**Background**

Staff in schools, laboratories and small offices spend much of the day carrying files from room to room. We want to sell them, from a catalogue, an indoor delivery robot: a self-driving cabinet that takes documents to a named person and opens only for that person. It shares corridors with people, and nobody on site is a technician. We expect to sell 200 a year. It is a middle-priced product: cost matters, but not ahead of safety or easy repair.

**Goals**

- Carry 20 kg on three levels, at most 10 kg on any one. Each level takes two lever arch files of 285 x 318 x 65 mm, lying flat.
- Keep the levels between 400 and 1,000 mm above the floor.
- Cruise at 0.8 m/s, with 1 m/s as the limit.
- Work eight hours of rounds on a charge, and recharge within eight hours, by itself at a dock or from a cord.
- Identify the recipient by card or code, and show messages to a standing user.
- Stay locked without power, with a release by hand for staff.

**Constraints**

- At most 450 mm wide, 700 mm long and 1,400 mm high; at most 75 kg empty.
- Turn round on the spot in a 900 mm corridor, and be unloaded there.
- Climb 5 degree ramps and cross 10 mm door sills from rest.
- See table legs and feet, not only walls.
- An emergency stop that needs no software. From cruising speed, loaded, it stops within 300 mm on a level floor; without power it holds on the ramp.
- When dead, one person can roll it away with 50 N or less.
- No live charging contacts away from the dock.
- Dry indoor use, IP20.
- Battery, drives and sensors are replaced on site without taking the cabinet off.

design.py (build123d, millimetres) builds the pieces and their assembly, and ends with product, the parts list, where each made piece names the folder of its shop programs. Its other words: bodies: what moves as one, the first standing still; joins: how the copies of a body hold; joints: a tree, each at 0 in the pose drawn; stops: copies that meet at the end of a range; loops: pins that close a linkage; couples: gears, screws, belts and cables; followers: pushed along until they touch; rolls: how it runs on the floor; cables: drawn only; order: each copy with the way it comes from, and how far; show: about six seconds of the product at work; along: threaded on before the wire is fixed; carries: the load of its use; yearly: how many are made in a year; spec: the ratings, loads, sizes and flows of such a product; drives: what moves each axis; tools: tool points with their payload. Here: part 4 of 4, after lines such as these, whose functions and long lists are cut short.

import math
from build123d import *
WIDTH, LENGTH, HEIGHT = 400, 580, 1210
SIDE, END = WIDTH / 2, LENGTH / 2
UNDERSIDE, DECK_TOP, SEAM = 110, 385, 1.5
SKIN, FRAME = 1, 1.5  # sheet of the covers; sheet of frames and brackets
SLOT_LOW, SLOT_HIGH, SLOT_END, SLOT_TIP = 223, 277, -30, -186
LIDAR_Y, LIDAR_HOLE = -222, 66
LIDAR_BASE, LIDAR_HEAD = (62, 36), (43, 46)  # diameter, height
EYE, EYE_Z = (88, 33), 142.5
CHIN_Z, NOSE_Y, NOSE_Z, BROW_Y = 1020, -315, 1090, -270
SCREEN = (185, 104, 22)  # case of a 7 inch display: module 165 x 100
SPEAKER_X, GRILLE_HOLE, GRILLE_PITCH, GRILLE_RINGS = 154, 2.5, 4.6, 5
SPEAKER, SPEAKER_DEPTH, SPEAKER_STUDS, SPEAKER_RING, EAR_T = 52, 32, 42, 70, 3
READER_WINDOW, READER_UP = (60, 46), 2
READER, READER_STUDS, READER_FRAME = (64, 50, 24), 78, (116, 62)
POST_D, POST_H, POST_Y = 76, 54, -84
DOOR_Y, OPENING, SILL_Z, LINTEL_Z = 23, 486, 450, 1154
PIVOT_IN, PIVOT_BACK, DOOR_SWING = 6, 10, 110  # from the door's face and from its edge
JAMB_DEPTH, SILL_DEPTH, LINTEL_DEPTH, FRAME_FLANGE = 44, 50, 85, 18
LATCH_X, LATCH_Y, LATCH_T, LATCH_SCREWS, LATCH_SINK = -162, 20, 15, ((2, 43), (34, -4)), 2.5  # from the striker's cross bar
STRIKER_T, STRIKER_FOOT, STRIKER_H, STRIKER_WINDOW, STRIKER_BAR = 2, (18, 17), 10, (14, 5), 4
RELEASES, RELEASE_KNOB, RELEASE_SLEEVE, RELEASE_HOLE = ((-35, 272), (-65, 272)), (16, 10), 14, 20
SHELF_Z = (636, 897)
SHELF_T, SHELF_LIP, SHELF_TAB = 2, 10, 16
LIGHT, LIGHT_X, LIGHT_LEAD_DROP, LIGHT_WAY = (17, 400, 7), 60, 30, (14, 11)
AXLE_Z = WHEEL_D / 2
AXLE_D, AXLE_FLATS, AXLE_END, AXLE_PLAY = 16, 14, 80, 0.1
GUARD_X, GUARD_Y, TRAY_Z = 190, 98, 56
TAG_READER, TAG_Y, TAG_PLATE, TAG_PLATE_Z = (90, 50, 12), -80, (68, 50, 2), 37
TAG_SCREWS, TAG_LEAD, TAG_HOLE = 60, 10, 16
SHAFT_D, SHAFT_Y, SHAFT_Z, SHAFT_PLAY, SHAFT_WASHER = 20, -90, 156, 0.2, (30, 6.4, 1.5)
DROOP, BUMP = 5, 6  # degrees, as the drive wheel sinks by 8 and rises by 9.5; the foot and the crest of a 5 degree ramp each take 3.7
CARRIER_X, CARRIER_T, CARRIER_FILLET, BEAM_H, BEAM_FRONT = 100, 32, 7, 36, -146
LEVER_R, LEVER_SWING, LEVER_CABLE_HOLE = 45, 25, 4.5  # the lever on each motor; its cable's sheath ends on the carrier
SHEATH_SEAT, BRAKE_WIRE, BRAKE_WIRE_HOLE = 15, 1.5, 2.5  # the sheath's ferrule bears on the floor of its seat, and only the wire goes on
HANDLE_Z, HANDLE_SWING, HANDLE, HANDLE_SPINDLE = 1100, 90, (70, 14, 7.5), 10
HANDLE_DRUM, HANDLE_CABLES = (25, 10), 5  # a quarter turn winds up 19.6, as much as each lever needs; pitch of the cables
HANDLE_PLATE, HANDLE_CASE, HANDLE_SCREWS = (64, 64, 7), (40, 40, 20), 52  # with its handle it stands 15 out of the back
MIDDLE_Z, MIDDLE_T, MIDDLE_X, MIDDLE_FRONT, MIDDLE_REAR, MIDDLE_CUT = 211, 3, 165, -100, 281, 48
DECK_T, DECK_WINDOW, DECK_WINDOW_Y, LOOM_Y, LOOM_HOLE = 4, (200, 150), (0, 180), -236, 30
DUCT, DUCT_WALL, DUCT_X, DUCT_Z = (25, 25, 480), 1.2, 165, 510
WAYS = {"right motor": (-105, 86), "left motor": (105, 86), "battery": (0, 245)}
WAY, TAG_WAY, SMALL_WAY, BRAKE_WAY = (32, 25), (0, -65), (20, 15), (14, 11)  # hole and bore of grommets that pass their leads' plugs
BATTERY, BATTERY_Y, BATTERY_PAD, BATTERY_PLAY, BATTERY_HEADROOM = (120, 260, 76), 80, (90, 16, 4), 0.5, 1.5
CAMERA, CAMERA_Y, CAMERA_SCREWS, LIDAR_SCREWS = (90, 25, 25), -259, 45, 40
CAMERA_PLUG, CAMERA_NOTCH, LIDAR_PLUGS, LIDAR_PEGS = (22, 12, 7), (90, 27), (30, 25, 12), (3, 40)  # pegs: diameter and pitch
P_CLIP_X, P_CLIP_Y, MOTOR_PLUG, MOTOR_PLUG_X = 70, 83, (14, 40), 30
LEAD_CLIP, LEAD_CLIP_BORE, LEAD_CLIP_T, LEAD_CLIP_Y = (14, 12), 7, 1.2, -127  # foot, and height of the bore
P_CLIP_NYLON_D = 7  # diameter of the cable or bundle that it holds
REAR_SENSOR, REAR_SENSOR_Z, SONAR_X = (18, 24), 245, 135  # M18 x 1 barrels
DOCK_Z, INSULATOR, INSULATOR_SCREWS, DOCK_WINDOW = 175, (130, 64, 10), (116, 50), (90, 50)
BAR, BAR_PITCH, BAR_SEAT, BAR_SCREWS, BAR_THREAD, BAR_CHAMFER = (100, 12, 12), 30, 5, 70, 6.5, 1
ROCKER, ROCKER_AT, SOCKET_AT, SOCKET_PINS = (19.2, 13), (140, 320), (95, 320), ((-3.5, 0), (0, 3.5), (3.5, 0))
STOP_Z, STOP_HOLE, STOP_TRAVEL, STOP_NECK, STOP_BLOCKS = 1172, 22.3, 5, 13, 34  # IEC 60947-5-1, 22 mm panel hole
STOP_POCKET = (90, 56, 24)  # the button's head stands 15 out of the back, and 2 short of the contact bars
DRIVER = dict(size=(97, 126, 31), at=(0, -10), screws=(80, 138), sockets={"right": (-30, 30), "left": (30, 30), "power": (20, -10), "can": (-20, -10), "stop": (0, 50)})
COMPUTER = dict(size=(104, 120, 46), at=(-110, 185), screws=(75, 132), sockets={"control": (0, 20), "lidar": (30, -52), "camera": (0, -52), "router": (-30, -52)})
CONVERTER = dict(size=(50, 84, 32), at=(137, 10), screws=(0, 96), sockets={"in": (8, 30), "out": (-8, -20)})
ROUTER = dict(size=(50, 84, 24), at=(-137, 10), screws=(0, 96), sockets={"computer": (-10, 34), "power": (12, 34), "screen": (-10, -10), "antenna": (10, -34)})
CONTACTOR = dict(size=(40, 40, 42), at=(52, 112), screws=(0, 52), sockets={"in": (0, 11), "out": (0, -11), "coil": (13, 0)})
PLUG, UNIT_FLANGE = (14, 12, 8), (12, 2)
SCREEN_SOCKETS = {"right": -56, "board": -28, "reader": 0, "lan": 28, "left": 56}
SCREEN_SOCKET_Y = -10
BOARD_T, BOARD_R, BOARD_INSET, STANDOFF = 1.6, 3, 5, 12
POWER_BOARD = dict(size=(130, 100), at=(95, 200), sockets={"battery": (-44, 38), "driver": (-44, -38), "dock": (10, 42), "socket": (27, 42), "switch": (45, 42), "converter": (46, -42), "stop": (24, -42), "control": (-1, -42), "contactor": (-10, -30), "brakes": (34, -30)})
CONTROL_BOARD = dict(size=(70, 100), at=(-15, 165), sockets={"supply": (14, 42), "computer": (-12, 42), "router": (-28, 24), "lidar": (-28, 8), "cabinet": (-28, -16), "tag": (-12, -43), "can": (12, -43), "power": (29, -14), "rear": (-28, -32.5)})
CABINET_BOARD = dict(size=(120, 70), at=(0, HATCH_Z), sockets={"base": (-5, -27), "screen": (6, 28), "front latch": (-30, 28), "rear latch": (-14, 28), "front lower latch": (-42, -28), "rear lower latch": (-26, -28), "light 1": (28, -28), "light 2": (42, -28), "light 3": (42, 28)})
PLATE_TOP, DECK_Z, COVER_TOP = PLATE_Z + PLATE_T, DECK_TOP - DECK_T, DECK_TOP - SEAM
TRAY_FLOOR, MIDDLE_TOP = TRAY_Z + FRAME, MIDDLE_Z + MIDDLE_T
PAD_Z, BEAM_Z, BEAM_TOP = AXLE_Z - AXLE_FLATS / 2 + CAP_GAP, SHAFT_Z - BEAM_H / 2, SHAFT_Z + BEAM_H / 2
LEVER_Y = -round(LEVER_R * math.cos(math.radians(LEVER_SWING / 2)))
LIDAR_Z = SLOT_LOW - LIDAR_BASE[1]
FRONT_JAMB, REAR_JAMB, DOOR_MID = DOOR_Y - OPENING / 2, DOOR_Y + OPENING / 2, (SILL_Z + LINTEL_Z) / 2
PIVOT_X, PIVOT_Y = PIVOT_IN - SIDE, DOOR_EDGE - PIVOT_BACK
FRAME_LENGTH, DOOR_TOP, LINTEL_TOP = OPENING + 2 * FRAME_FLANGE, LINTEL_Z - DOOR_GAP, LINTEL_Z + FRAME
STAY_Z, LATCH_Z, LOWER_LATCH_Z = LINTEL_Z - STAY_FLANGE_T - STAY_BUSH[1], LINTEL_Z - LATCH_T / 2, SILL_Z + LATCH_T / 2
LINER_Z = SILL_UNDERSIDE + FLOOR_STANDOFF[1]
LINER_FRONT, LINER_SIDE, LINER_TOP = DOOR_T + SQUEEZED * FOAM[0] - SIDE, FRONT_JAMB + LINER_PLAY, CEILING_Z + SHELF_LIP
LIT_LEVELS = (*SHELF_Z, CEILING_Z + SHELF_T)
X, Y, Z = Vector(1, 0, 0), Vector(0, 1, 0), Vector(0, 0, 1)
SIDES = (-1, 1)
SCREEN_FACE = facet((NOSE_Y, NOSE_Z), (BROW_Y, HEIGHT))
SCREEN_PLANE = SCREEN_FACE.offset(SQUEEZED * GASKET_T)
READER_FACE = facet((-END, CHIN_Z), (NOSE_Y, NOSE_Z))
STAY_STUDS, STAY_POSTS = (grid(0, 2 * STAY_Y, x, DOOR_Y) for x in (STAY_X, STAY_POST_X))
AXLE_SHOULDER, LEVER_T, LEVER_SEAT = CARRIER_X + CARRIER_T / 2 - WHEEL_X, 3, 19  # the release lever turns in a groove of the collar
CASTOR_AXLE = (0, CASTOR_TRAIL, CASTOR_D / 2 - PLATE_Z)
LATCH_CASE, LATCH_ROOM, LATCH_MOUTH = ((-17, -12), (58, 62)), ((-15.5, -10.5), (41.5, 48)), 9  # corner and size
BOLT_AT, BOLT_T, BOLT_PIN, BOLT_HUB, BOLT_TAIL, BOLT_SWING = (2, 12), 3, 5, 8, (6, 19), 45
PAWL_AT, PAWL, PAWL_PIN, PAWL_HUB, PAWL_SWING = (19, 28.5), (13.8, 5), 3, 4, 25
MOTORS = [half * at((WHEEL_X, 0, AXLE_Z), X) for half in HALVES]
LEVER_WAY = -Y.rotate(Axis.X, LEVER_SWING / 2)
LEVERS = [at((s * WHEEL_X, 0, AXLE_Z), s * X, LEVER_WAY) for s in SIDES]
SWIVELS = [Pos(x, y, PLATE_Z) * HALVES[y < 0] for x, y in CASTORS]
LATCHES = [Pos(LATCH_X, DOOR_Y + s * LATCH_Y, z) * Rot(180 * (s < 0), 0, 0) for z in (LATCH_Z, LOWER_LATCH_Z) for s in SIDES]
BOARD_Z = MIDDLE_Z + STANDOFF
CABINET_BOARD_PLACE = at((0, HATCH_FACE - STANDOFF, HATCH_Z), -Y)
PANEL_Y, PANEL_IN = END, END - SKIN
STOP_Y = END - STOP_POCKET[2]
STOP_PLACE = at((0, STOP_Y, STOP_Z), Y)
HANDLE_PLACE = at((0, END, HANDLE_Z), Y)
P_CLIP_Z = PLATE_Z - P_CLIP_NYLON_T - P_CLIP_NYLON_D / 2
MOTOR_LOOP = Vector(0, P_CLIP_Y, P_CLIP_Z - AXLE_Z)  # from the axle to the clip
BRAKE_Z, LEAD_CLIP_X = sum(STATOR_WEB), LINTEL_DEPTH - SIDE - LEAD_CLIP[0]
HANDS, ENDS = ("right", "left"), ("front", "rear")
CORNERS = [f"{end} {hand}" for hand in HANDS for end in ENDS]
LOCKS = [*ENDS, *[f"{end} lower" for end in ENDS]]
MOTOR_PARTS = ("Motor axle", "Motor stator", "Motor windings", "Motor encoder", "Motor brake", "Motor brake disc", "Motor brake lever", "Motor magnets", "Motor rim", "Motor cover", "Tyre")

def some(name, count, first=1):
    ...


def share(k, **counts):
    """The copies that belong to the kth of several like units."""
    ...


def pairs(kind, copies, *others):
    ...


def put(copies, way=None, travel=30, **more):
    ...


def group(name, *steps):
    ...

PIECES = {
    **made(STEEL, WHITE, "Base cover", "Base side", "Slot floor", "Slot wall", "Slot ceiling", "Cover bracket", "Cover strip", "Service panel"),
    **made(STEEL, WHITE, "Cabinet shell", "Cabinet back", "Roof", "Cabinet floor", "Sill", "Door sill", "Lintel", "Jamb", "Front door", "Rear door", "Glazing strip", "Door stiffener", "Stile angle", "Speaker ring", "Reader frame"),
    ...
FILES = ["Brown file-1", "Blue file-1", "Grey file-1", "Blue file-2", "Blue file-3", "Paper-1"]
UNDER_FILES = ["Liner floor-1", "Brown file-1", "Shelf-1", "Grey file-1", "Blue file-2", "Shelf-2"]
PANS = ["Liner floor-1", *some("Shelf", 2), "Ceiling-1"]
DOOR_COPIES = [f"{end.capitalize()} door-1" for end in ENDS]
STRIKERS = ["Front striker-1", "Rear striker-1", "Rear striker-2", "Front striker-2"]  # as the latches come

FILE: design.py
BODIES = {
    "frame": ["Bottom plate-1"],
    **{f"{hand} carrier": [
        *share(k, Wheel_carrier=1, Pivot_bush=2, Castor_arm=1, Arm_dowel=2, Arm_screw=4, Castor_spacer=1, Castor_washer=1, Castor_nut=1), *share(2 * k, Castor_head=1),
        *share(k, Axle_cap=1, Cap_screw=4, Motor_axle=1, Motor_stator=1, Motor_windings=1, Motor_encoder=1, Motor_brake=1),
    ] for k, hand in enumerate(HANDS)},
    **{f"{hand} brake lever": share(k, Motor_brake_lever=1) for k, hand in enumerate(HANDS)},
    **{f"{hand} wheel": share(k, Motor_rim=1, Motor_cover=1, Motor_magnets=1, Motor_brake_disc=1, Motor_bearing=2, Tyre=1) for k, hand in enumerate(HANDS)},
    **{f"{corner} fork": share(k, Castor_fork=1) for k, corner in enumerate(CORNERS)},
    **{f"{corner} castor": share(k, Castor_wheel=1) for k, corner in enumerate(CORNERS)},
    **{f"{end} door": [DOOR_COPIES[k], *STRIKERS[k::2], *share(k, Door_stiffener=1, Stile_angle=1, Pane=2, Glazing_strip=1, Glazing_nut=2, Glazing_screw=2, Pull=1, Hinge_leaf=2, Stay_stud=1, Stay_bush=1, Stay_nut=1)] for k, end in enumerate(ENDS)},
    **{f"{end} stay": share(k, Stay=1) for k, end in enumerate(ENDS)},
    **{f"{lock} bolt": share(k, Latch_bolt=1, Latch_finger=1) for k, lock in enumerate(LOCKS)},
    **{f"{lock} pawl": share(k, Latch_pawl=1) for k, lock in enumerate(LOCKS)},
    "brake handle": ["Brake handle-1"],
    "lidar head": ["Lidar head-1"],
    "stop head": ["Stop button head-1"],
}

JOINS = [
    # TIG seams, ground flush outside
    *pairs("weld", ["Base side-1", "Slot floor-1", "Slot wall-1", "Slot ceiling-1"], "Base cover-1"),
    *pairs("weld", ["Slot floor-1", "Slot ceiling-1"], "Slot wall-1"),
    *pairs("weld", ["Cabinet shell-1", "Cabinet back-1"], "Roof-1"),  # head and rear edge; the roof's flanges are spot-welded
    *pairs("weld", ["Stop pocket-1"], "Cabinet back-1"),
    *pairs("weld", some("Jamb", 2), "Door sill-1", "Lintel-1"),
    # Spot and stitch welds on lapped flanges
    *pairs("weld", [*some("Cover bracket", 3), "Cover strip-1"], "Base cover-1"),
    *pairs("weld", ["Cover bracket-4", "Cover strip-2"], "Base side-1"),
    *pairs("weld", ["Cabinet floor-1", "Sill-1", *some("Seam strip", 2)], "Cabinet shell-1", "Cabinet back-1"),
    *pairs("weld", ["Door sill-1", "Lintel-1", *some("Jamb", 2)], "Cabinet shell-1"),
    *pairs("weld", PANS, "Liner-1"),
    *[[striker, door, "weld"] for striker, door in zip(STRIKERS, 2 * DOOR_COPIES)],
    *[join for k, door in enumerate(DOOR_COPIES) for join in pairs("weld", [door, *share(k, Hinge_leaf=2)], f"Door stiffener-{k + 1}")],
    *[join for k, door in enumerate(DOOR_COPIES) for join in pairs("weld", [door, f"Door stiffener-{k + 1}"], f"Stile angle-{k + 1}")],
    *pairs("weld", [*some("Speaker ring", 2), "Reader frame-1"], "Roof-1"),
    # Clinch fasteners and dowels
    *pairs("press", some("Plate dowel", 4), "Bottom plate-1"),
    *[join for k in range(2) for join in pairs("press", share(k, Pivot_bush=2, Arm_dowel=2), f"Wheel carrier-{k + 1}")],
    *pairs("press", some("Release guard nut", 2), "Release guard-1"),
    *pairs("press", some("Cabinet nut", 6), "Cabinet floor-1"),
    *pairs("press", some("Standoff", 8) + some("Unit nut", 14), "Middle plate-1"),
    *pairs("press", some("Battery stop nut", 2), "Battery stop-1"),
    *pairs("press", some("Lintel nut", 6), "Lintel-1"),
    *pairs("press", some("Hatch nut", 4), "Liner-1"),
    *pairs("press", some("Ceiling nut", 4), "Ceiling-1"),
    *pairs("press", some("Sill nut", 4) + some("Floor standoff", 3), "Door sill-1"),
    *pairs("press", some("Floor standoff", 2, 4), "Sill-1"),
    *[[f"Stay stud-{k}", door, "press"] for k, door in enumerate(DOOR_COPIES, 1)],
    *pairs("press", some("Hatch standoff", 4), "Hatch-1"),
    *pairs("press", some("Reader stud", 2), "Reader frame-1"),
    *[join for k in range(2) for join in pairs("press", share(k, Speaker_stud=4), f"Speaker ring-{k + 1}")],
    *[join for k in range(4) for join in pairs("press", share(k, Panel_nut=1, Panel_bracket_nut=2), f"Panel bracket-{k + 1}")],
    *[[f"Bracket nut-{k}", f"Cover bracket-{k}", "press"] for k in range(1, 5)],
    *[join for k in range(2) for join in pairs("press", share(k, Jamb_nut=4), f"Jamb-{k + 1}")],
    *[join for k in range(2) for join in pairs("press", share(k, Glazing_nut=2), f"Glazing strip-{k + 1}")],
    # Retaining compound; the rockers slide off the shaft's ends, so it never comes out
    *pairs("glue", some("Pivot block", 2), "Pivot shaft-1"),
    # Each cap is drawn up against the axle's flat; it stands clear of the carrier
    *[[f"Axle cap-{k}", f"Motor axle-{k}", "clamp"] for k in (1, 2)],
    # Acrylic foam tape and self-adhesive backs
    *[join for k, door in enumerate(DOOR_COPIES) for join in pairs("glue", share(k, Pane=2, Pull=1), door)],
    *[[f"Light-{k}", PANS[k], "glue"] for k in range(1, 4)],
    *pairs("glue", some("Foam strip", 2), "Liner floor-1"),
    *pairs("glue", some("Stop ring", 4), "Bottom plate-1"),
    ["Camera window-1", "Base cover-1", "glue"], ["Battery pad-1", "Battery stop-1", "glue"],
    ["Screen glass-1", "Screen-1", "glue"], ["Screen gasket-1", "Roof-1", "glue"],
    ["Wiring duct-1", "Cabinet shell-1", "glue"], ["Lead clip-1", "Lintel-1", "glue"],
    ["Power switch-1", "Service panel-1", "snap"], ["Deck grommet-1", "Deck-1", "snap"], ["Small grommet-1", "Bottom plate-1", "snap"],
    *pairs("snap", some("Plate grommet", 3) + some("Brake cable grommet", 2), "Middle plate-1"),
    *pairs("snap", some("Light grommet", 3), "Liner-1"),
    *[[file, under, "rests"] for file, under in zip(FILES, UNDER_FILES)],
]


def unlatched(end, angle=PAWL_SWING):
    return {f"{end} latch": angle, f"{end} lower latch": angle}


JOINTS = [
    *[{"name": f"{hand} suspension", "type": "hinge", "on": "frame", "moves": f"{hand} carrier", "at": [s * CARRIER_X, SHAFT_Y, SHAFT_Z], "axis": X, "range": [-DROOP, BUMP], "holds_by": "load"} for hand, s in zip(HANDS, SIDES)],
    *[{"name": f"{hand} wheel", "type": "hinge", "on": f"{hand} carrier", "moves": f"{hand} wheel", "at": place.position, "axis": X} for hand, place in zip(HANDS, MOTORS)],
    *[{"name": f"{corner} swivel", "type": "hinge", "on": on, "moves": f"{corner} fork", "at": place.position, "axis": Z} for corner, on, place in zip(CORNERS, ("right carrier", "frame", "left carrier", "frame"), SWIVELS)],
    *[{"name": f"{corner} castor", "type": "hinge", "on": f"{corner} fork", "moves": f"{corner} castor", "at": (place * Pos(CASTOR_AXLE)).position, "axis": X} for corner, place in zip(CORNERS, SWIVELS)],
    *[{"name": f"{lock} latch", "type": "hinge", "on": "frame", "moves": f"{lock} pawl", "at": (place * Pos(PAWL_AT)).position, "axis": -s * Z, "range": [0, PAWL_SWING]} for lock, s, place in zip(LOCKS, 2 * SIDES, LATCHES)],
    *[{"name": f"{lock} bolt", "type": "hinge", "on": "frame", "moves": f"{lock} bolt", "at": (place * Pos(BOLT_AT)).position, "axis": -s * Z, "range": [0, BOLT_SWING]} for lock, s, place in zip(LOCKS, 2 * SIDES, LATCHES)],
    *[{"name": f"{end} door", "type": "hinge", "on": "frame", "moves": f"{end} door", "at": [PIVOT_X, DOOR_Y + s * PIVOT_Y, DOOR_MID], "axis": -s * Z, "range": [0, DOOR_SWING], "after": unlatched(end), "holds_by": [f"Stay pad-{k}", f"Stay-{k}"]} for k, end, s in zip((1, 2), ENDS, SIDES)],
    *[{"name": f"{end} stay", "type": "hinge", "on": f"{end} door", "moves": f"{end} stay", "at": [x, y, STAY_Z], "axis": Z} for end, (x, y) in zip(ENDS, STAY_STUDS)],
    {"name": "lidar scan", "type": "hinge", "on": "frame", "moves": "lidar head", "at": [0, LIDAR_Y, SLOT_LOW], "axis": Z},
    {"name": "stop button", "type": "slide", "on": "frame", "moves": "stop head", "at": STOP_PLACE.position, "axis": -Y, "range": [0, STOP_TRAVEL], "holds_by": ["Stop button head-1", "Stop button-1"]},
    {"name": "brake release", "type": "hinge", "on": "frame", "moves": "brake handle", "at": HANDLE_PLACE.position, "axis": Y, "range": [0, HANDLE_SWING], "holds_by": ["Brake handle-1", "Brake handle case-1"]},
    *[{"name": f"{hand} brake lever", "type": "hinge", "on": f"{hand} carrier", "moves": f"{hand} brake lever", "at": (place * Pos(0, 0, AXLE_SHOULDER)).position, "axis": -X, "range": [0, LEVER_SWING]} for hand, place in zip(HANDS, LEVERS)],
]

STOPS = [stop for k, (hand, end) in enumerate(zip(HANDS, ENDS)) for stop in (
    {"joint": f"{hand} suspension", "at": -DROOP, "between": [f"Wheel carrier-{k + 1}", f"Stop ring-{k + 3}"]},
    {"joint": f"{hand} suspension", "at": BUMP, "between": [f"Castor arm-{k + 1}", f"Stop ring-{k + 1}"]},
    {"joint": f"{end} door", "at": DOOR_SWING, "between": [f"Stay-{k + 1}", f"Stay bush-{k + 3}"]},
)]


def rocker_unit(k, hand):
    out = SIDES[k] * X
    return [
        group(
            f"{hand} rocker",
            put(share(k, Wheel_carrier=1)), put(f"Pivot bush-{2 * k + 1}", -X), put(f"Pivot bush-{2 * k + 2}", X),
            put(share(k, Arm_dowel=2), -Z), put(share(k, Castor_arm=1), -Z), put(share(k, Arm_screw=4), -Z),
        ),
        put(f"@{hand} rocker", path=[40 * out, 150 * Z]), put(share(k, Shaft_washer=1), out), put(share(k, Shaft_screw=1), out),
    ]


def opened(*ends):
    return {copy: -600 * X for end in ends for copy in BODIES[f"{end} door"] + BODIES[f"{end} stay"]}


def door_unit(k, end):
    return [
        group(f"{end} strip", put(share(k, Glazing_strip=1)), put(share(k, Glazing_nut=2), X)),
        group(
            f"{end} leaf",
            put(DOOR_COPIES[k]),
            put(share(k, Stay_stud=1), Z),
            put([*STRIKERS[k::2], *share(k, Door_stiffener=1)], X, 50),
            *[put(share(n, Hinge_leaf=1, Hinge_arm=1), X, 60) for n in (2 * k, 2 * k + 1)],
            put(share(k, Stile_angle=1), X),
            put(share(k, Pane=2), X),
            put(share(k, Pull=1), X),
            put(f"@{end} strip", X),
            put(share(k, Glazing_screw=2), -X),
            *[put(copy, path=[-20 * Z, 40 * X]) for copy in share(k, Stay=1, Stay_bush=1, Stay_nut=1)],
            put(f"Stay bush-{k + 3}", Z),
        ),
        put(f"@{end} leaf", -X, 260, aside={f"Latch bolt-{n + 1}": SIDES[k] * (STRIKER_T + STRIKER_BAR) * Y for n in (k, k + 2)}),  # the bolts stand open
        put(share(k, Hinge_screw=4), path=[-SIDES[k] * 60 * Y, -70 * X], aside=opened(end)),
        *[put(copy, path=[-150 * Z, -80 * X], aside=opened(end)) for copy in share(k, Stay_pad=1, Stay_spring=1, Stay_washer=1, Stay_screw=1)],
    ]


BEHIND_SCREEN, BEHIND_READER = -SCREEN_FACE.z_dir, -READER_FACE.z_dir
FROM_BELOW, FROM_THE_DOOR = [150 * Y, -900 * Z], [70 * X, -150 * Z, -200 * X]
ORDER = [
    # Running gear
    put("Bottom plate-1"), put([*some("Plate dowel", 4), *some("Stop ring", 4), "Small grommet-1"], Z),
    group("shaft", put("Pivot shaft-1"), put("Pivot block-1", -X, 70), put("Pivot block-2", X, 70)),
    put("@shaft", Z), put(some("Pivot block screw", 4), -Z),  # the compound sets after the screws are tight
    *[step for k, hand in enumerate(HANDS) for step in rocker_unit(k, hand)],
    # Posts, castors and electronics
    put("Battery guard-1", Z, 110), put(some("Battery screw", 4), Z),
    put(some("Deck post", 6) + some("Short post", 2), Z), put(some("Post screw", 8), -Z),
    put(some("Castor spacer", 2), -Z), *[put(share(k, Castor_head=1, Castor_fork=1, Castor_wheel=1), -Z, 60) for k in range(4)],
    put(some("Castor washer", 4), Z, 60), put(some("Castor nut", 4), Z, 60),
    group(
        "electronics",
        put("Middle plate-1"), put(some("Standoff", 8) + some("Unit nut", 14), -Z), put(some("Plate grommet", 3) + some("Brake cable grommet", 2), Z),
        put(["Motor driver-1", "Computer-1", "Converter-1", "Router-1", "Contactor-1"], Z), put(some("Unit screw", 14), Z),
        put(["Power board-1", "Control board-1"], Z), put(some("Board screw", 8), Z),
    ),
    put("@electronics", Z, 190), put(some("Block screw", 4) + some("Middle plate screw", 2), Z),
    # Motors from below, each with its lead and plug, while the underside is open; then the tray, the deck, and the battery from behind: each comes out again the same way
    put(some("Motor lead clip", 2), -Z), put(some("Clip screw", 2), -Z),  # each clip is bent round the loom's lead
    *[put([f"{name}-{k + 1}" for name in MOTOR_PARTS] + share(k, Motor_bearing=2, Motor_plug=1), -Z, 200) for k in range(2)],
    put(some("Axle cap", 2), -Z), put(some("Cap screw", 8), -Z),  # the plugs are joined and the brake cables hooked on in full view
    put(some("Wheel guard", 2), -Z, 130), put(some("Guard screw", 8), -Z),
    group("tray", put("Drive tray-1"), put("Tag reader-1", -Z), put(some("Tag reader screw", 2), Z)),
    put("@tray", -Z, 90), put(some("Tray screw", 4), -Z),
    group("deck", put("Deck-1"), put("Deck grommet-1", Z)),
    put("@deck", Z), put(some("Deck screw", 6), Z),
    group("panel brackets", put(some("Panel bracket", 4)), put(some("Panel nut", 4), -Y), put(some("Panel bracket nut", 4), Z), put(some("Panel bracket nut", 4, 5), -Z)),
    put("@panel brackets", Y, 40), put(some("Panel bracket screw", 4), -Z), put(some("Panel bracket screw", 4, 5), Z),
    group("release guard", put("Release guard-1"), put(some("Release guard nut", 2), -Z)),
    put("@release guard", Y, 50), put(some("Release guard screw", 2), Z),
    put("Battery-1", Y, 440),
    group("battery stop", put("Battery stop-1"), put(some("Battery stop nut", 2), Z), put("Battery pad-1", -Y)),
    put("@battery stop", Y, 190), put(some("Battery stop screw", 2), -Z),
    # Cabinet: welded and coated, then fitted out
    group("door sill", put("Door sill-1"), put(some("Sill nut", 4) + some("Floor standoff", 3), -Z)),
    group("sill", put("Sill-1"), put(some("Floor standoff", 2, 4), -Z)),
    *[group(f"jamb {k + 1}", put(share(k, Jamb=1)), put(share(k, Jamb_nut=4), SIDES[k] * Y, 10)) for k in range(2)],
    group("lintel", put("Lintel-1"), put(some("Lintel nut", 6), Z)),
    group(
        "cabinet",
        put("Cabinet shell-1"),
        put("Seam strip-1", -X), put("Seam strip-2", -Y),
        *[put(name, X, 60) for name in ("@door sill", "@jamb 1", "@jamb 2", "@lintel")],
        group("back", put("Cabinet back-1"), put("Stop pocket-1", -Y)),
        group("floor", put("Cabinet floor-1"), put(some("Cabinet nut", 6), Z)),
        put("@back", X, 400), put("@sill", -X, 60), put("@floor", -Z),
        group("rings", put(some("Speaker ring", 2)), put(some("Speaker stud", 8), -BEHIND_SCREEN)),
        group("reader frame", put("Reader frame-1"), put(some("Reader stud", 2), -BEHIND_READER)),
        group("head", put("Roof-1"), put("@rings", BEHIND_SCREEN), put("@reader frame", BEHIND_READER)),
        put("@head", path=[-10 * Y, 220 * Z]),
        put("Reader-1", BEHIND_READER, 60), put(some("Reader nut", 2), BEHIND_READER),
        *[put(share(k, Speaker=1), path=[15 * BEHIND_SCREEN, -s * 70 * X, *FROM_BELOW]) for k, s in enumerate(SIDES)], put(some("Speaker nut", 8), BEHIND_SCREEN),
        put("Screen gasket-1", -BEHIND_SCREEN), put(["Screen-1", "Screen glass-1"], -BEHIND_SCREEN, 50),
        put(some("Screen clamp", 2), path=[30 * BEHIND_SCREEN, *FROM_BELOW]), put(some("Screen screw", 4), BEHIND_SCREEN),
        put("Wiring duct-1", path=[30 * Y, -100 * X, *FROM_BELOW]), put("Lead clip-1", path=[5 * Z, *FROM_THE_DOOR]),
        put("Antenna-1", Z), put("Antenna nut-1", -Z), put("Roof post-1", Z, 60), put(some("Roof post screw", 3), -Z),
        put(["Stop button-1", "Stop button head-1"], Y, 50), put("Stop button nut-1", -Y), put("Stop button contacts-1", -Y),
        put(["Brake handle case-1", "Brake handle-1"], Y), put(some("Brake handle screw", 4), -Y),
        *[put(share(k, Latch=1, Latch_bolt=1, Latch_finger=1, Latch_pawl=1), -X, 90) for k in range(4)],
        put(some("Lintel screw", 4), path=[-150 * Z, -100 * X]), put(some("Sill screw", 4), path=[150 * Z, -100 * X]),
        put(some("Release pull", 2), -Z), put(some("Release nut", 2), path=[100 * Z, -100 * Y, -200 * X]),
    ),
    put("@cabinet", Z), put(some("Cabinet bolt", 6), -Z),  # from the open base, where the loom is then plugged in; the brake cables are hooked into their handle through the doorway
    group("ceiling", put("Ceiling-1"), put(some("Ceiling nut", 4), Z)),
    group(
        "liner",
        put("Liner-1"), put(some("Hatch nut", 4), -Y), put(PANS[:3], -X, 400), put("@ceiling", -X, 400),
        put(some("Light", 3), -Z), put(some("Foam strip", 2), -X),
    ),
    put("@liner", -X, 420), put(some("Liner screw", 4), path=[520 * Z, -400 * X]), put(some("Light grommet", 3), path=[40 * Y, -300 * X]),
    group("hatch", put("Hatch-1"), put(some("Hatch standoff", 4), Y), put("Cabinet board-1", -Y), put(some("Cabinet board screw", 4), -Y)),
    put("@hatch", path=[60 * Y, -350 * X]), put(some("Hatch screw", 4), Y),
    *[step for k, end in enumerate(ENDS) for step in door_unit(k, end)],
    *[put(copies, path=[-80 * Z, -300 * X], aside=opened(*ENDS)) for copies in ("Top hatch-1", some("Top hatch screw", 4))],
    # The base cover slides on from the front, and off again with the cabinet in place; the sensors are plugged in and go up into it from below
    group("brackets", put(some("Cover bracket", 4)), put(some("Bracket nut", 4), Z)),
    group(
        "cover",
        put("Base cover-1"), put("Base side-1", X), put("Cover strip-1", X), put("Cover strip-2", -X),
        put("Slot floor-1", -Z, 130), put("Slot wall-1", Z, 180), put("Slot ceiling-1", Z, 120),
        put("@brackets", -Z, 40), put("Camera window-1", Y),
    ),
    put("@cover", -Y, 620), put(some("Cover screw", 4), -Z),
    group("sensors", put("Sensor bracket-1"), put(["Lidar-1", "Lidar head-1"], Z), put(some("Lidar screw", 2), -Z), put("Depth camera-1", -Y), put(some("Camera screw", 2), Y)),
    put("@sensors", path=[-5 * Z, 9 * Y, -270 * Z]), put("Sensor lid-1", -Z), put(some("Sensor bracket screw", 4), -Z),
    group(
        "panel",
        put("Service panel-1"), put("Insulator-1", Y), put(some("Insulator screw", 4), -Y),
        put(some("Contact bar", 2), Y), put(some("Bar sleeve", 4), -Y), put(some("Ring terminal", 2), -Y), put(some("Bar screw", 4), -Y),
        put(["Power switch-1", "Charge socket-1", *some("Sonar", 2), "Dock receiver-1"], Y), put(["Charge socket nut-1", *some("Sensor nut", 3)], -Y),
    ),
    put("@panel", Y, 40), put(some("Panel screw", 4), Y),
    *[put(file, path=[12 * Z, -360 * X], aside=opened(*ENDS)) for file in FILES],
]

# Cables
CABLE_BEND, BOWDEN_BEND = 3.3, 12.5  # diameters
XT60, XT30, VH, XH, MICRO_FIT, MINI_FIT = 7.2, 5, 3.96, 2.5, 3, 5.5  # pitch of the plugs
LOOM_PITCH, LANE_PITCH, RISER_Y, CAVITY_Y, LINTEL_LEAD = 10, 7, -172, -262, 3.2


def lead(d, colour, *corners, bend=CABLE_BEND):
    """A cable along straight runs, with a round bend at each corner."""
    corners = [Vector(corner) for corner in corners]
    ways = [(b - a).normalized() for a, b in zip(corners, corners[1:])]
    points = []
    for corner, before, after in zip(corners[1:], ways, ways[1:]):
        reach = bend * d * math.tan(math.radians(before.get_angle(after)) / 2)
        points += [["frame", corner - before * reach, before], ["frame", corner + after * reach, after]]
    return {"d": d, "finish": f"{colour} rubber", "through": [["frame", corners[0], ways[0]], *points, ["frame", corners[-1], ways[-1]]]}


def plug(owner, name, z, x=0):
    """From a socket in the base straight up to the level z."""
    u, v = owner["sockets"][name]
    foot = Vector(owner["at"][0] + u + x, owner["at"][1] + v, MIDDLE_TOP + owner["size"][2] + PLUG[2] if "screws" in owner else BOARD_Z + BOARD_T)
    return [foot, Vector(foot.X, foot.Y, z)]


def arch(d, colour, z, one, other, x=0, other_x=None):
    return lead(d, colour, *plug(*one, z, x), *plug(*other, z, x if other_x is None else other_x)[::-1])


def cabinet_plug(name, y):
    """From a socket of the cabinet board straight forward to y."""
    foot = (CABINET_BOARD_PLACE * Pos(*CABINET_BOARD["sockets"][name], BOARD_T)).position
    return [foot, Vector(foot.X, y, foot.Z)]


def behind(face, x, y, depth, out=22):
    return [face.from_local_coords((x, y, -depth - more)) for more in (0, out)]


def screen_plug(name):
    return behind(SCREEN_PLANE, SCREEN_SOCKETS[name], SCREEN_SOCKET_Y, SCREEN[2] + PLUG[2])


def through_deck(i, k, z):
    """Up through one quarter of the deck's grommet."""
    return [(i * LOOM_PITCH / 2, LOOM_Y + k * LOOM_PITCH / 2, level) for level in (z, DECK_TOP + 30 - 5 * i - 3 * k)]

def through_duct(lane):
    """Up the front corner of the cabinet, and back again under the speaker."""
    x, y = DUCT_X + lane * LANE_PITCH, SKIN - END + DUCT[1] / 2
    return [(x, y, DUCT_Z - 30 - 8 * lane), (x, y, DUCT_Z + DUCT[2] + 15), (x, LOOM_Y, CHIN_Z + 35)]


def motor_lead(hand, s):
    """It leaves the hollow axle in a free loop, which holds the inline plug and takes up the rocker's swing, and is clipped under the bottom plate."""
    axle, x = Vector(s * MOTOR_PLUG_X, 0, AXLE_Z), WAYS[f"{hand} motor"][0] + s
    cable = lead(P_CLIP_NYLON_D, "black", (s * AXLE_END, 0, AXLE_Z), axle, axle + MOTOR_LOOP, (x, P_CLIP_Y, P_CLIP_Z), (x, P_CLIP_Y, 290), *plug(DRIVER, hand, 290)[::-1])
    for point in cable["through"][:2]:
        point[0] = f"{hand} carrier"
    return cable


def brake_sheath(hand, s):
    """From its seat in the carrier, close to the pivot, through the deck, under the liner and up the hollow rear wall to the adjuster in the handle's case."""
    x, lane, y, z = s * CARRIER_X, -HANDLE_DRUM[0] / 2, END - (HANDLE_CASE[2] - s * HANDLE_CABLES) / 2, SILL_Z - 30 - 3 * s
    cable = lead(4, "black", (x, LEVER_Y, BEAM_TOP), (x, LEVER_Y, MIDDLE_TOP + 30), (x - s * 14, LEVER_Y, z), (lane, y, z), (lane, y, HANDLE_Z - HANDLE_CASE[1] / 2), bend=BOWDEN_BEND)
    cable["through"][:1] = [[f"{hand} carrier", Vector(x, LEVER_Y, level), Z] for level in (BEAM_TOP - SHEATH_SEAT, BEAM_TOP)]
    return cable


def brake_wire(hand, s):
    """From its nipple at the lever's pin up through carrier and sheath to the handle's drum."""
    inside = brake_sheath(hand, s)["through"]
    pin, drum = Vector(s * CARRIER_X, 0, AXLE_Z) + LEVER_R * LEVER_WAY, inside[-1][1] + Z * HANDLE_CASE[1] / 2
    return {"d": BRAKE_WIRE, "finish": "stainless steel", "through": [[f"{hand} brake lever", pin, Z], [f"{hand} carrier", Vector(pin.X, LEVER_Y, BEAM_Z), Z], *inside, ["brake handle", drum, Z]]}


def tag_lead():
    """With a loop in the tray, so that the tray can be lowered and the reader unplugged."""
    y, (u, v), front = TAG_Y + TAG_LEAD, TAG_WAY, MIDDLE_FRONT - 10
    loop = [(0, y, 75), (-55, y, 75), (-55, -25, 80), (u, -25, 85), (u, v, 90)]
    return lead(4, "grey", (0, y, TRAY_Z), *loop, (u, v, 185), (u, front, 185), (u, front, 290), *plug(CONTROL_BOARD, "tag", 290)[::-1])


def battery_lead(colour, s):
    x, y = WAYS["battery"]
    x, low, high = x - s * 2.2, PLATE_TOP + 30, 275 + 3 * s
    return lead(4, colour, (x, BATTERY_Y + BATTERY[1] / 2 + 8, low), (x, y - 2.5, low), (x, y - 2.5, high), *plug(POWER_BOARD, "battery", high, s * XT60 / 2)[::-1])


def dock_lead(colour, s):
    x, y = WAYS["battery"]
    x, low, high, wire = x + s * 2, DOCK_Z + s * BAR_PITCH / 2, 345 - 2 * s, PANEL_Y - 2.2
    return lead(2.6, colour, (BAR_SCREWS / 2 - 17, wire, low), (x, wire, low), (x, y + 3, low), (x, y + 3, high), *plug(POWER_BOARD, "dock", high, -s * VH / 2)[::-1])


def panel_lead(colour, name, pin, x, z, depth):
    """With a loop, so that the panel can be lifted aside and unplugged."""
    foot, top = plug(POWER_BOARD, name, 290, pin)
    return lead(2.4, colour, (x, PANEL_Y - depth, z), (x, 185, z), (x, 185, top.Z), top, foot)


def rear_sensor_lead(x, *corners):
    """Four cores, from the back of the dock's receiver."""
    return lead(3.5, "grey", (x, REAR_SENSOR_BACK, REAR_SENSOR_Z), (x, REAR_SENSOR_RISER, REAR_SENSOR_Z), *corners)


def sonar_lead(s):
    x, z = s * SONAR_X, REAR_SENSOR_Z + 25
    return rear_sensor_lead(s * 4, (s * 4, REAR_SENSOR_RISER, z), (x, REAR_SENSOR_RISER, z), (x, REAR_SENSOR_RISER, REAR_SENSOR_Z), (x, REAR_SENSOR_BACK, REAR_SENSOR_Z))


def lidar_lead(d, colour, s, z, *corners):
    """With a loop under the slot's floor, so that the lidar comes down with its plugs on."""
    y, low = LIDAR_PLUG
    return lead(d, colour, (s * 7, y, low), (s * 7, y + 23, low), (s * 130, y + 23, low), (s * 130, RISER_Y - 5, low), (s * 25, RISER_Y, low), (s * 25, RISER_Y, z), *corners)


def latch_lead(end, s):
    """Up from the latch, along the lintel through the clip, and down the hollow front wall."""
    foot, out = cabinet_plug(f"{end} latch", CAVITY_Y)
    y, z, up = DOOR_Y + s * (LATCH_Y + PAWL_AT[1]), LINTEL_TOP + LEAD_CLIP[1], LATCH_BACK + 15 + 2 * s
    x, run, down = LEAD_CLIP_X + s * LINTEL_LEAD / 2, LEAD_CLIP_X + 4 * s, FRONT_JAMB - FRAME_FLANGE - 8
    return lead(LINTEL_LEAD, "grey", (LATCH_BACK, y, LATCH_Z), (up, y, LATCH_Z), (up, y, z), (x, LEAD_CLIP_Y + 25, z), (x, LEAD_CLIP_Y - 30, z), (run, down, z), (run, down, NOSE_Z), (run, CAVITY_Y, CHIN_Z + 40), out, foot)


def lower_latch_lead(end, s):
    """Down behind the sill, forward under the liner, and up the hollow front wall."""
    foot, out = cabinet_plug(f"{end} lower latch", CAVITY_Y)
    x, y, z = LATCH_BACK + 20 + 3 * s, DOOR_Y + s * (LATCH_Y + PAWL_AT[1]), SILL_Z - 15
    return lead(LINTEL_LEAD, "grey", (LATCH_BACK, y, LOWER_LATCH_Z), (x, y, LOWER_LATCH_Z), (x, y, z), (x, CAVITY_Y, z), (x, CAVITY_Y, SHELF_Z[0]), out, foot)


def release_cables(s, pull):
    """From the upper latch over the stay and down the hollow rear wall, and from the lower one under the liner, in bends of radius 50, to the door's knob behind the service panel."""
    x, y, (u, v), end = LATCH_BACK + 62 - 6 * s, DOOR_Y + s * LATCH_Y, pull, DECK_TOP + RELEASE_SLEEVE
    return [
        lead(4, "black", (LATCH_BACK, y, LATCH_Z), (x, y, LATCH_Z), (x, v, LINTEL_TOP + 30), (x, v, CHIN_Z), (u - 2, v, LINER_Z), (u - 2, v, end), bend=BOWDEN_BEND),
        lead(4, "black", (LATCH_BACK, y, LOWER_LATCH_Z), (u + 2, y, LOWER_LATCH_Z), (u + 2, v, LOWER_LATCH_Z), (u + 2, v, end), bend=BOWDEN_BEND),
    ]


def handle_lead():
    """The handle's contact lies in series with the stop button's first."""
    x, y, front = STOP_POCKET[0] / 2 + 15, END - HANDLE_CASE[2] / 2, STOP_BACK - 20
    return lead(3.5, "yellow", (HANDLE_CASE[0] / 2, y, HANDLE_Z), (x, y, HANDLE_Z), (x, y, STOP_Z), (x, front, STOP_Z), (12, front, STOP_Z), (12, STOP_BACK, STOP_Z))


def light_lead(k, z):
    foot, out = cabinet_plug(f"light {k + 1}", CAVITY_Y)
    start, low = DOOR_Y - LIGHT[1] / 2, z - LIGHT_LEAD_DROP
    high = z - SHELF_T - LIGHT[2] / 2
    return lead(3, "white", (LIGHT_X, start, high), (LIGHT_X, start - 10, high), (LIGHT_X, LINER_SIDE + 13, low), (LIGHT_X, FRONT_JAMB - 20, low), (out.X, CAVITY_Y, (low + out.Z) / 2), out, foot)


POLES = (("black", -1), ("red", 1))
LIDAR_PLUG, CAMERA_PLUG_Y = (LIDAR_Y + LIDAR_BASE[0] / 2 + LIDAR_PLUGS[1], LIDAR_Z + 14), CAMERA_Y - CAMERA[2] / 2
STOP_BACK, LATCH_BACK = STOP_Y - STOP_NECK - STOP_BLOCKS, LATCH_X + LATCH_CASE[0][0] + LATCH_CASE[1][0]
REAR_SENSOR_BACK = PANEL_Y - REAR_SENSOR[1]
REAR_SENSOR_RISER = REAR_SENSOR_BACK - 12

# Rails
#   48 V pack (13 cells in series and 5 in parallel, 17.5 Ah, 35 A), 4 mm2 cores and XT60 plugs to the power board; 30 A fuse, 2 milliohm shunt, read both ways
#   48 V drive, 24 A peak: through the DC contactor to the servo driver. The control board first charges the driver's capacitors through a transistor,
#     100 ohm and a resettable fuse, and reads the driver's voltage, both by a core to the contactor's output terminal: it closes on no short, and finds a welded contact
#   48 V run, 0.25 A: through the first contact of the stop button, the brake handle's contact and a transistor on the control board, to the contactor's coil and both brakes
#   Stop: the button's first contact drops the contactor and lets the brakes' springs close, its second opens the servo driver's enable input; neither needs software.
#     The power switch, a fuse, the pack's cut-out and a reset of the controller also close the brakes. With 5 N m each they hold the loaded robot on 5 degrees (3.2 N m)
#     and stop it from 0.8 m/s in 180 mm empty and 235 loaded; the motors' own braking is limited to 1.7 m/s2 (190 mm).
#   Without power: a quarter turn of the handle under the stop button lifts both brakes by cable and cuts the run rail; while it is held there, the robot rolls with a push of about 20 N
#   48 V logic, 3 A: 5 A fuse and a 100 V transistor, to the converter. The power switch only signals it, with 11 V and under 1 mA; the rail rises at 9 V/ms, so the capacitors draw 2 A
#   54.6 V charge, 3 A: contact bars or socket, each behind two diodes in parallel, so that they are dead off the dock, and a 5 A fuse.
#     The charger's plug ties the socket's third pin to minus, which holds the run transistor off: the robot can't drive away on its cord
#   12 V, 10 A: from the converter to the control board, which fuses it for computer (2.1 A), router, lidar, tag reader with rear sensors, and cabinet (1.8 A, and 3 A for a moment as both latches of one door lift)
#   3.3 V, 0.1 A: a regulator on the control board and one on the cabinet board
#   On its rounds it takes about 83 W: 50 for computer, screen, router, sensors and boards, 6 lost in the converter, 15 for the drives, 10 for brakes and contactor, 2 for the lights.
#     90% of the pack's 840 Wh last 9.1 hours; 120 W is the rating
#   No two plugs on the power board fit each other's sockets
# Consumers
#   Hub motors (12 A peak each) with Hall sensors, encoders and brakes: servo driver, one lead each through the hollow axle; its brake outputs hang on the run rail
#   Servo driver: CAN from the control board, which also reads shunt, pack voltage, stop button and its inertial sensor
#   Lidar: Ethernet to the computer, 12 V from the control board. Depth camera: USB. Tag reader, rear sonars and dock receiver: RS-485 and 12 V from the control board
#   Cabinet board: RS-485 and 12 V through the deck; it drives the three lights and each door's two latches as a pair, and feeds the screen.
#     The switches of a door's latches lie in series, so it reads locked only when both pawls are home
#   Both RS-485 buses and the CAN bus have TVS arrays at their plugs on the boards; the control board biases both RS-485 buses to idle
#   Screen: Ethernet to the router, amplifier outputs to both speakers, USB to the reader. Antenna: coaxial lead to the router
CABLES = [
    *[battery_lead(*pole) for pole in POLES],
    arch(4, "black", 305, (POWER_BOARD, "driver"), (DRIVER, "power"), -XT60 / 2),
    arch(4, "red", 285, (POWER_BOARD, "driver"), (CONTACTOR, "in"), XT60 / 2, 0),
    arch(4, "red", 298, (CONTACTOR, "out"), (DRIVER, "power"), 0, XT60 / 2),
    arch(3.5, "grey", 292, (POWER_BOARD, "contactor"), (CONTACTOR, "coil"), XH / 2, 0),
    arch(4, "yellow", 312, (POWER_BOARD, "brakes"), (DRIVER, "stop")),
    *[motor_lead(hand, s) for hand, s in zip(HANDS, SIDES)],
    *[dock_lead(*pole) for pole in POLES],
    *[panel_lead(colour, "socket", k * MICRO_FIT, SOCKET_AT[0] + x, SOCKET_AT[1] - y, 14) for colour, k, (x, y) in zip(("red", "black", "yellow"), (-1, 0, 1), SOCKET_PINS)],
    *[panel_lead("white", "switch", s * MINI_FIT / 2, ROCKER_AT[0] + s * 3.5, ROCKER_AT[1], 17) for s in SIDES],
    rear_sensor_lead(0, (0, REAR_SENSOR_RISER, 362), *plug(CONTROL_BOARD, "rear", 362)[::-1]),
    *[sonar_lead(s) for s in SIDES],
    *[arch(2.6, colour, 280, (POWER_BOARD, "converter"), (CONVERTER, "in"), s * XT30 / 2) for colour, s in POLES],
    *[arch(3, colour, 320, (CONVERTER, "out"), (CONTROL_BOARD, "supply"), -s * VH / 2) for colour, s in POLES],
    arch(5, "grey", 275, (POWER_BOARD, "control"), (CONTROL_BOARD, "power")),
    arch(4, "violet", 280, (CONTROL_BOARD, "can"), (DRIVER, "can")),
    arch(6, "grey", 300, (CONTROL_BOARD, "computer"), (COMPUTER, "control")),
    arch(3.5, "black", 312, (CONTROL_BOARD, "router"), (ROUTER, "power")),
    arch(5, "blue", 298, (COMPUTER, "router"), (ROUTER, "computer")),
    lidar_lead(5, "blue", -1, 332, *plug(COMPUTER, "lidar", 332)[::-1]),
    lidar_lead(3.5, "black", 1, 326, (7, CONTROL_BOARD["at"][1], 326), *plug(CONTROL_BOARD, "lidar", 326)[::-1]),
    lead(4.5, "black", (CAMERA[0] / 2 + CAMERA_PLUG[0], CAMERA_PLUG_Y, EYE_Z), (95, CAMERA_PLUG_Y, EYE_Z), (95, CAMERA_PLUG_Y, 185), (95, -158, 185), (45, -158, 185), (45, -158, 340), *plug(COMPUTER, "camera", 340)[::-1]),
    tag_lead(),
    lead(6, "grey", *plug(CONTROL_BOARD, "cabinet", 348), *through_deck(-1, -1, 348), (-LOOM_PITCH / 2, CAVITY_Y, SHELF_Z[0]), *cabinet_plug("base", CAVITY_Y)[::-1]),
    lead(5, "blue", *plug(ROUTER, "screen", 356), (-20, MIDDLE_FRONT + 40, 356), *through_deck(1, -1, 356), *through_duct(-1), screen_plug("lan")[1] - 45 * Z, *screen_plug("lan")[::-1]),
    lead(3, "black", *plug(ROUTER, "antenna", 364), (-30, MIDDLE_FRONT - 5, 364), *through_deck(-1, 1, 364), *through_duct(0), (DUCT_X, LOOM_Y, STOP_Z), (0, POST_Y, STOP_Z), (0, POST_Y, HEIGHT - 12)),
    lead(5, "yellow", *plug(POWER_BOARD, "stop", 356), *through_deck(1, 1, 356), *through_duct(1), (DUCT_X + LANE_PITCH, LOOM_Y, STOP_Z), (DUCT_X, STOP_BACK - 160, STOP_Z), (0, STOP_BACK - 40, STOP_Z), (0, STOP_BACK, STOP_Z)),
    lead(5, "grey", *cabinet_plug("screen", CAVITY_Y), screen_plug("board")[1] - 45 * Z, *screen_plug("board")[::-1]),
    lead(3.5, "black", *behind(READER_FACE, 0, READER_UP, SKIN + READER[2], 30), *screen_plug("reader")[::-1]),
    *[lead(3, "black", *screen_plug(hand), *behind(SCREEN_FACE, s * SPEAKER_X, 0, SKIN + FRAME + SPEAKER_DEPTH, 17.5)[::-1]) for hand, s in zip(HANDS, SIDES)],
    *[latch_lead(end, s) for end, s in zip(ENDS, SIDES)],
    *[lower_latch_lead(end, s) for end, s in zip(ENDS, SIDES)],
    *[cable for s, pull in zip(SIDES, RELEASES) for cable in release_cables(s, pull)],
    *[brake_sheath(hand, s) for hand, s in zip(HANDS, SIDES)],
    handle_lead(),
    *[light_lead(k, z) for k, z in enumerate(LIT_LEVELS)],
    *[brake_wire(hand, s) for hand, s in zip(HANDS, SIDES)],
    arch(2, "red", 282, (POWER_BOARD, "contactor"), (CONTACTOR, "out"), -XH, 3.5),  # precharge, and the driver's voltage
]

product = {
    "name": "Indoor cabinet delivery robot",
    "yearly": 200,
    "pieces": PIECES,
    "bodies": BODIES,
    "joins": JOINS,
    "joints": JOINTS,
    "stops": STOPS,
    "loops": [{"between": [f"{end} stay", "frame"], "at": [x, y, STAY_Z], "axis": Z, "type": "slot", "along": X} for end, (x, y) in zip(ENDS, STAY_POSTS)],
    "followers": [{"joint": f"{lock} bolt", "between": [f"Latch finger-{k + 1}", STRIKERS[k]], "toward": 1} for k, lock in enumerate(LOCKS)],
    "couples": [{"follows": f"{hand} brake lever", "drive": "brake release", "ratio": LEVER_SWING / HANDLE_SWING, "cable": True} for hand in HANDS],
    "rolls": {"along": -Y, "wheels": [[f"{hand} wheel", f"Tyre-{k + 1}"] for k, hand in enumerate(HANDS)] + [[f"{corner} castor", f"Castor wheel-{k + 1}"] for k, corner in enumerate(CORNERS)]},
    "drives": [
        *[{"joint": f"{hand} wheel", "by": share(k, Motor_stator=1, Motor_magnets=1), "rated": 8, "peak": 16, "speed": 675, "brake": True} for k, hand in enumerate(HANDS)],  # 1 m/s at most; it cruises at 0.8 and reverses at 0.3
        *[{"joint": f"{lock} latch", "by": share(k, Latch=1, Latch_pawl=1), "rated": 0.3, "peak": 0.4, "speed": 500, "brake": False} for k, lock in enumerate(LOCKS)],  # 20 N of solenoid on a lever of 15; a pull of 100 N at the door asks for 0.17
        {"joint": "lidar scan", "by": ["Lidar-1", "Lidar head-1"], "rated": 0.005, "peak": 0.01, "speed": 5400, "brake": False},  # the bought lidar's own motor, 15 turns a second; its torque is an estimate
    ],
    "tools": [{"on": "Shelf-1", "at": [0, DOOR_Y, SHELF_Z[0]], "payload_kg": 20}],  # spread over three levels, 10 kg at most on each
    "carries": [{"on": [shelf], "newtons": 100} for shelf in PANS[:3]],
    "cables": CABLES,
    "order": ORDER,
    "show": [
        {"light": True, "seconds": 0.2},
        {"move": {"roll": 800, "lidar scan": 7200, "rear right swivel": 180, "rear left swivel": -180}, "seconds": 2},
        *[step for end in ENDS for step in (
            {"move": unlatched(end), "seconds": 0.2},
            {"move": {f"{end} door": DOOR_SWING}, "seconds": 0.9},
        )],
        {"move": {"front door": 0, "rear door": 0}, "seconds": 1.2},
        {"move": {**unlatched("front", 0), **unlatched("rear", 0)}, "seconds": 0.2},
        {"move": {"roll": 0, "lidar scan": 12600, "front right swivel": 180, "front left swivel": -180, "rear right swivel": 0, "rear left swivel": 0}, "seconds": 1.5},
    ],
    "spec": {"size": [None, WIDTH, HEIGHT + POST_H], "grams": 67000, "volts": 48, "watts": 120, "run_hours": 8, "ip": 20},
}
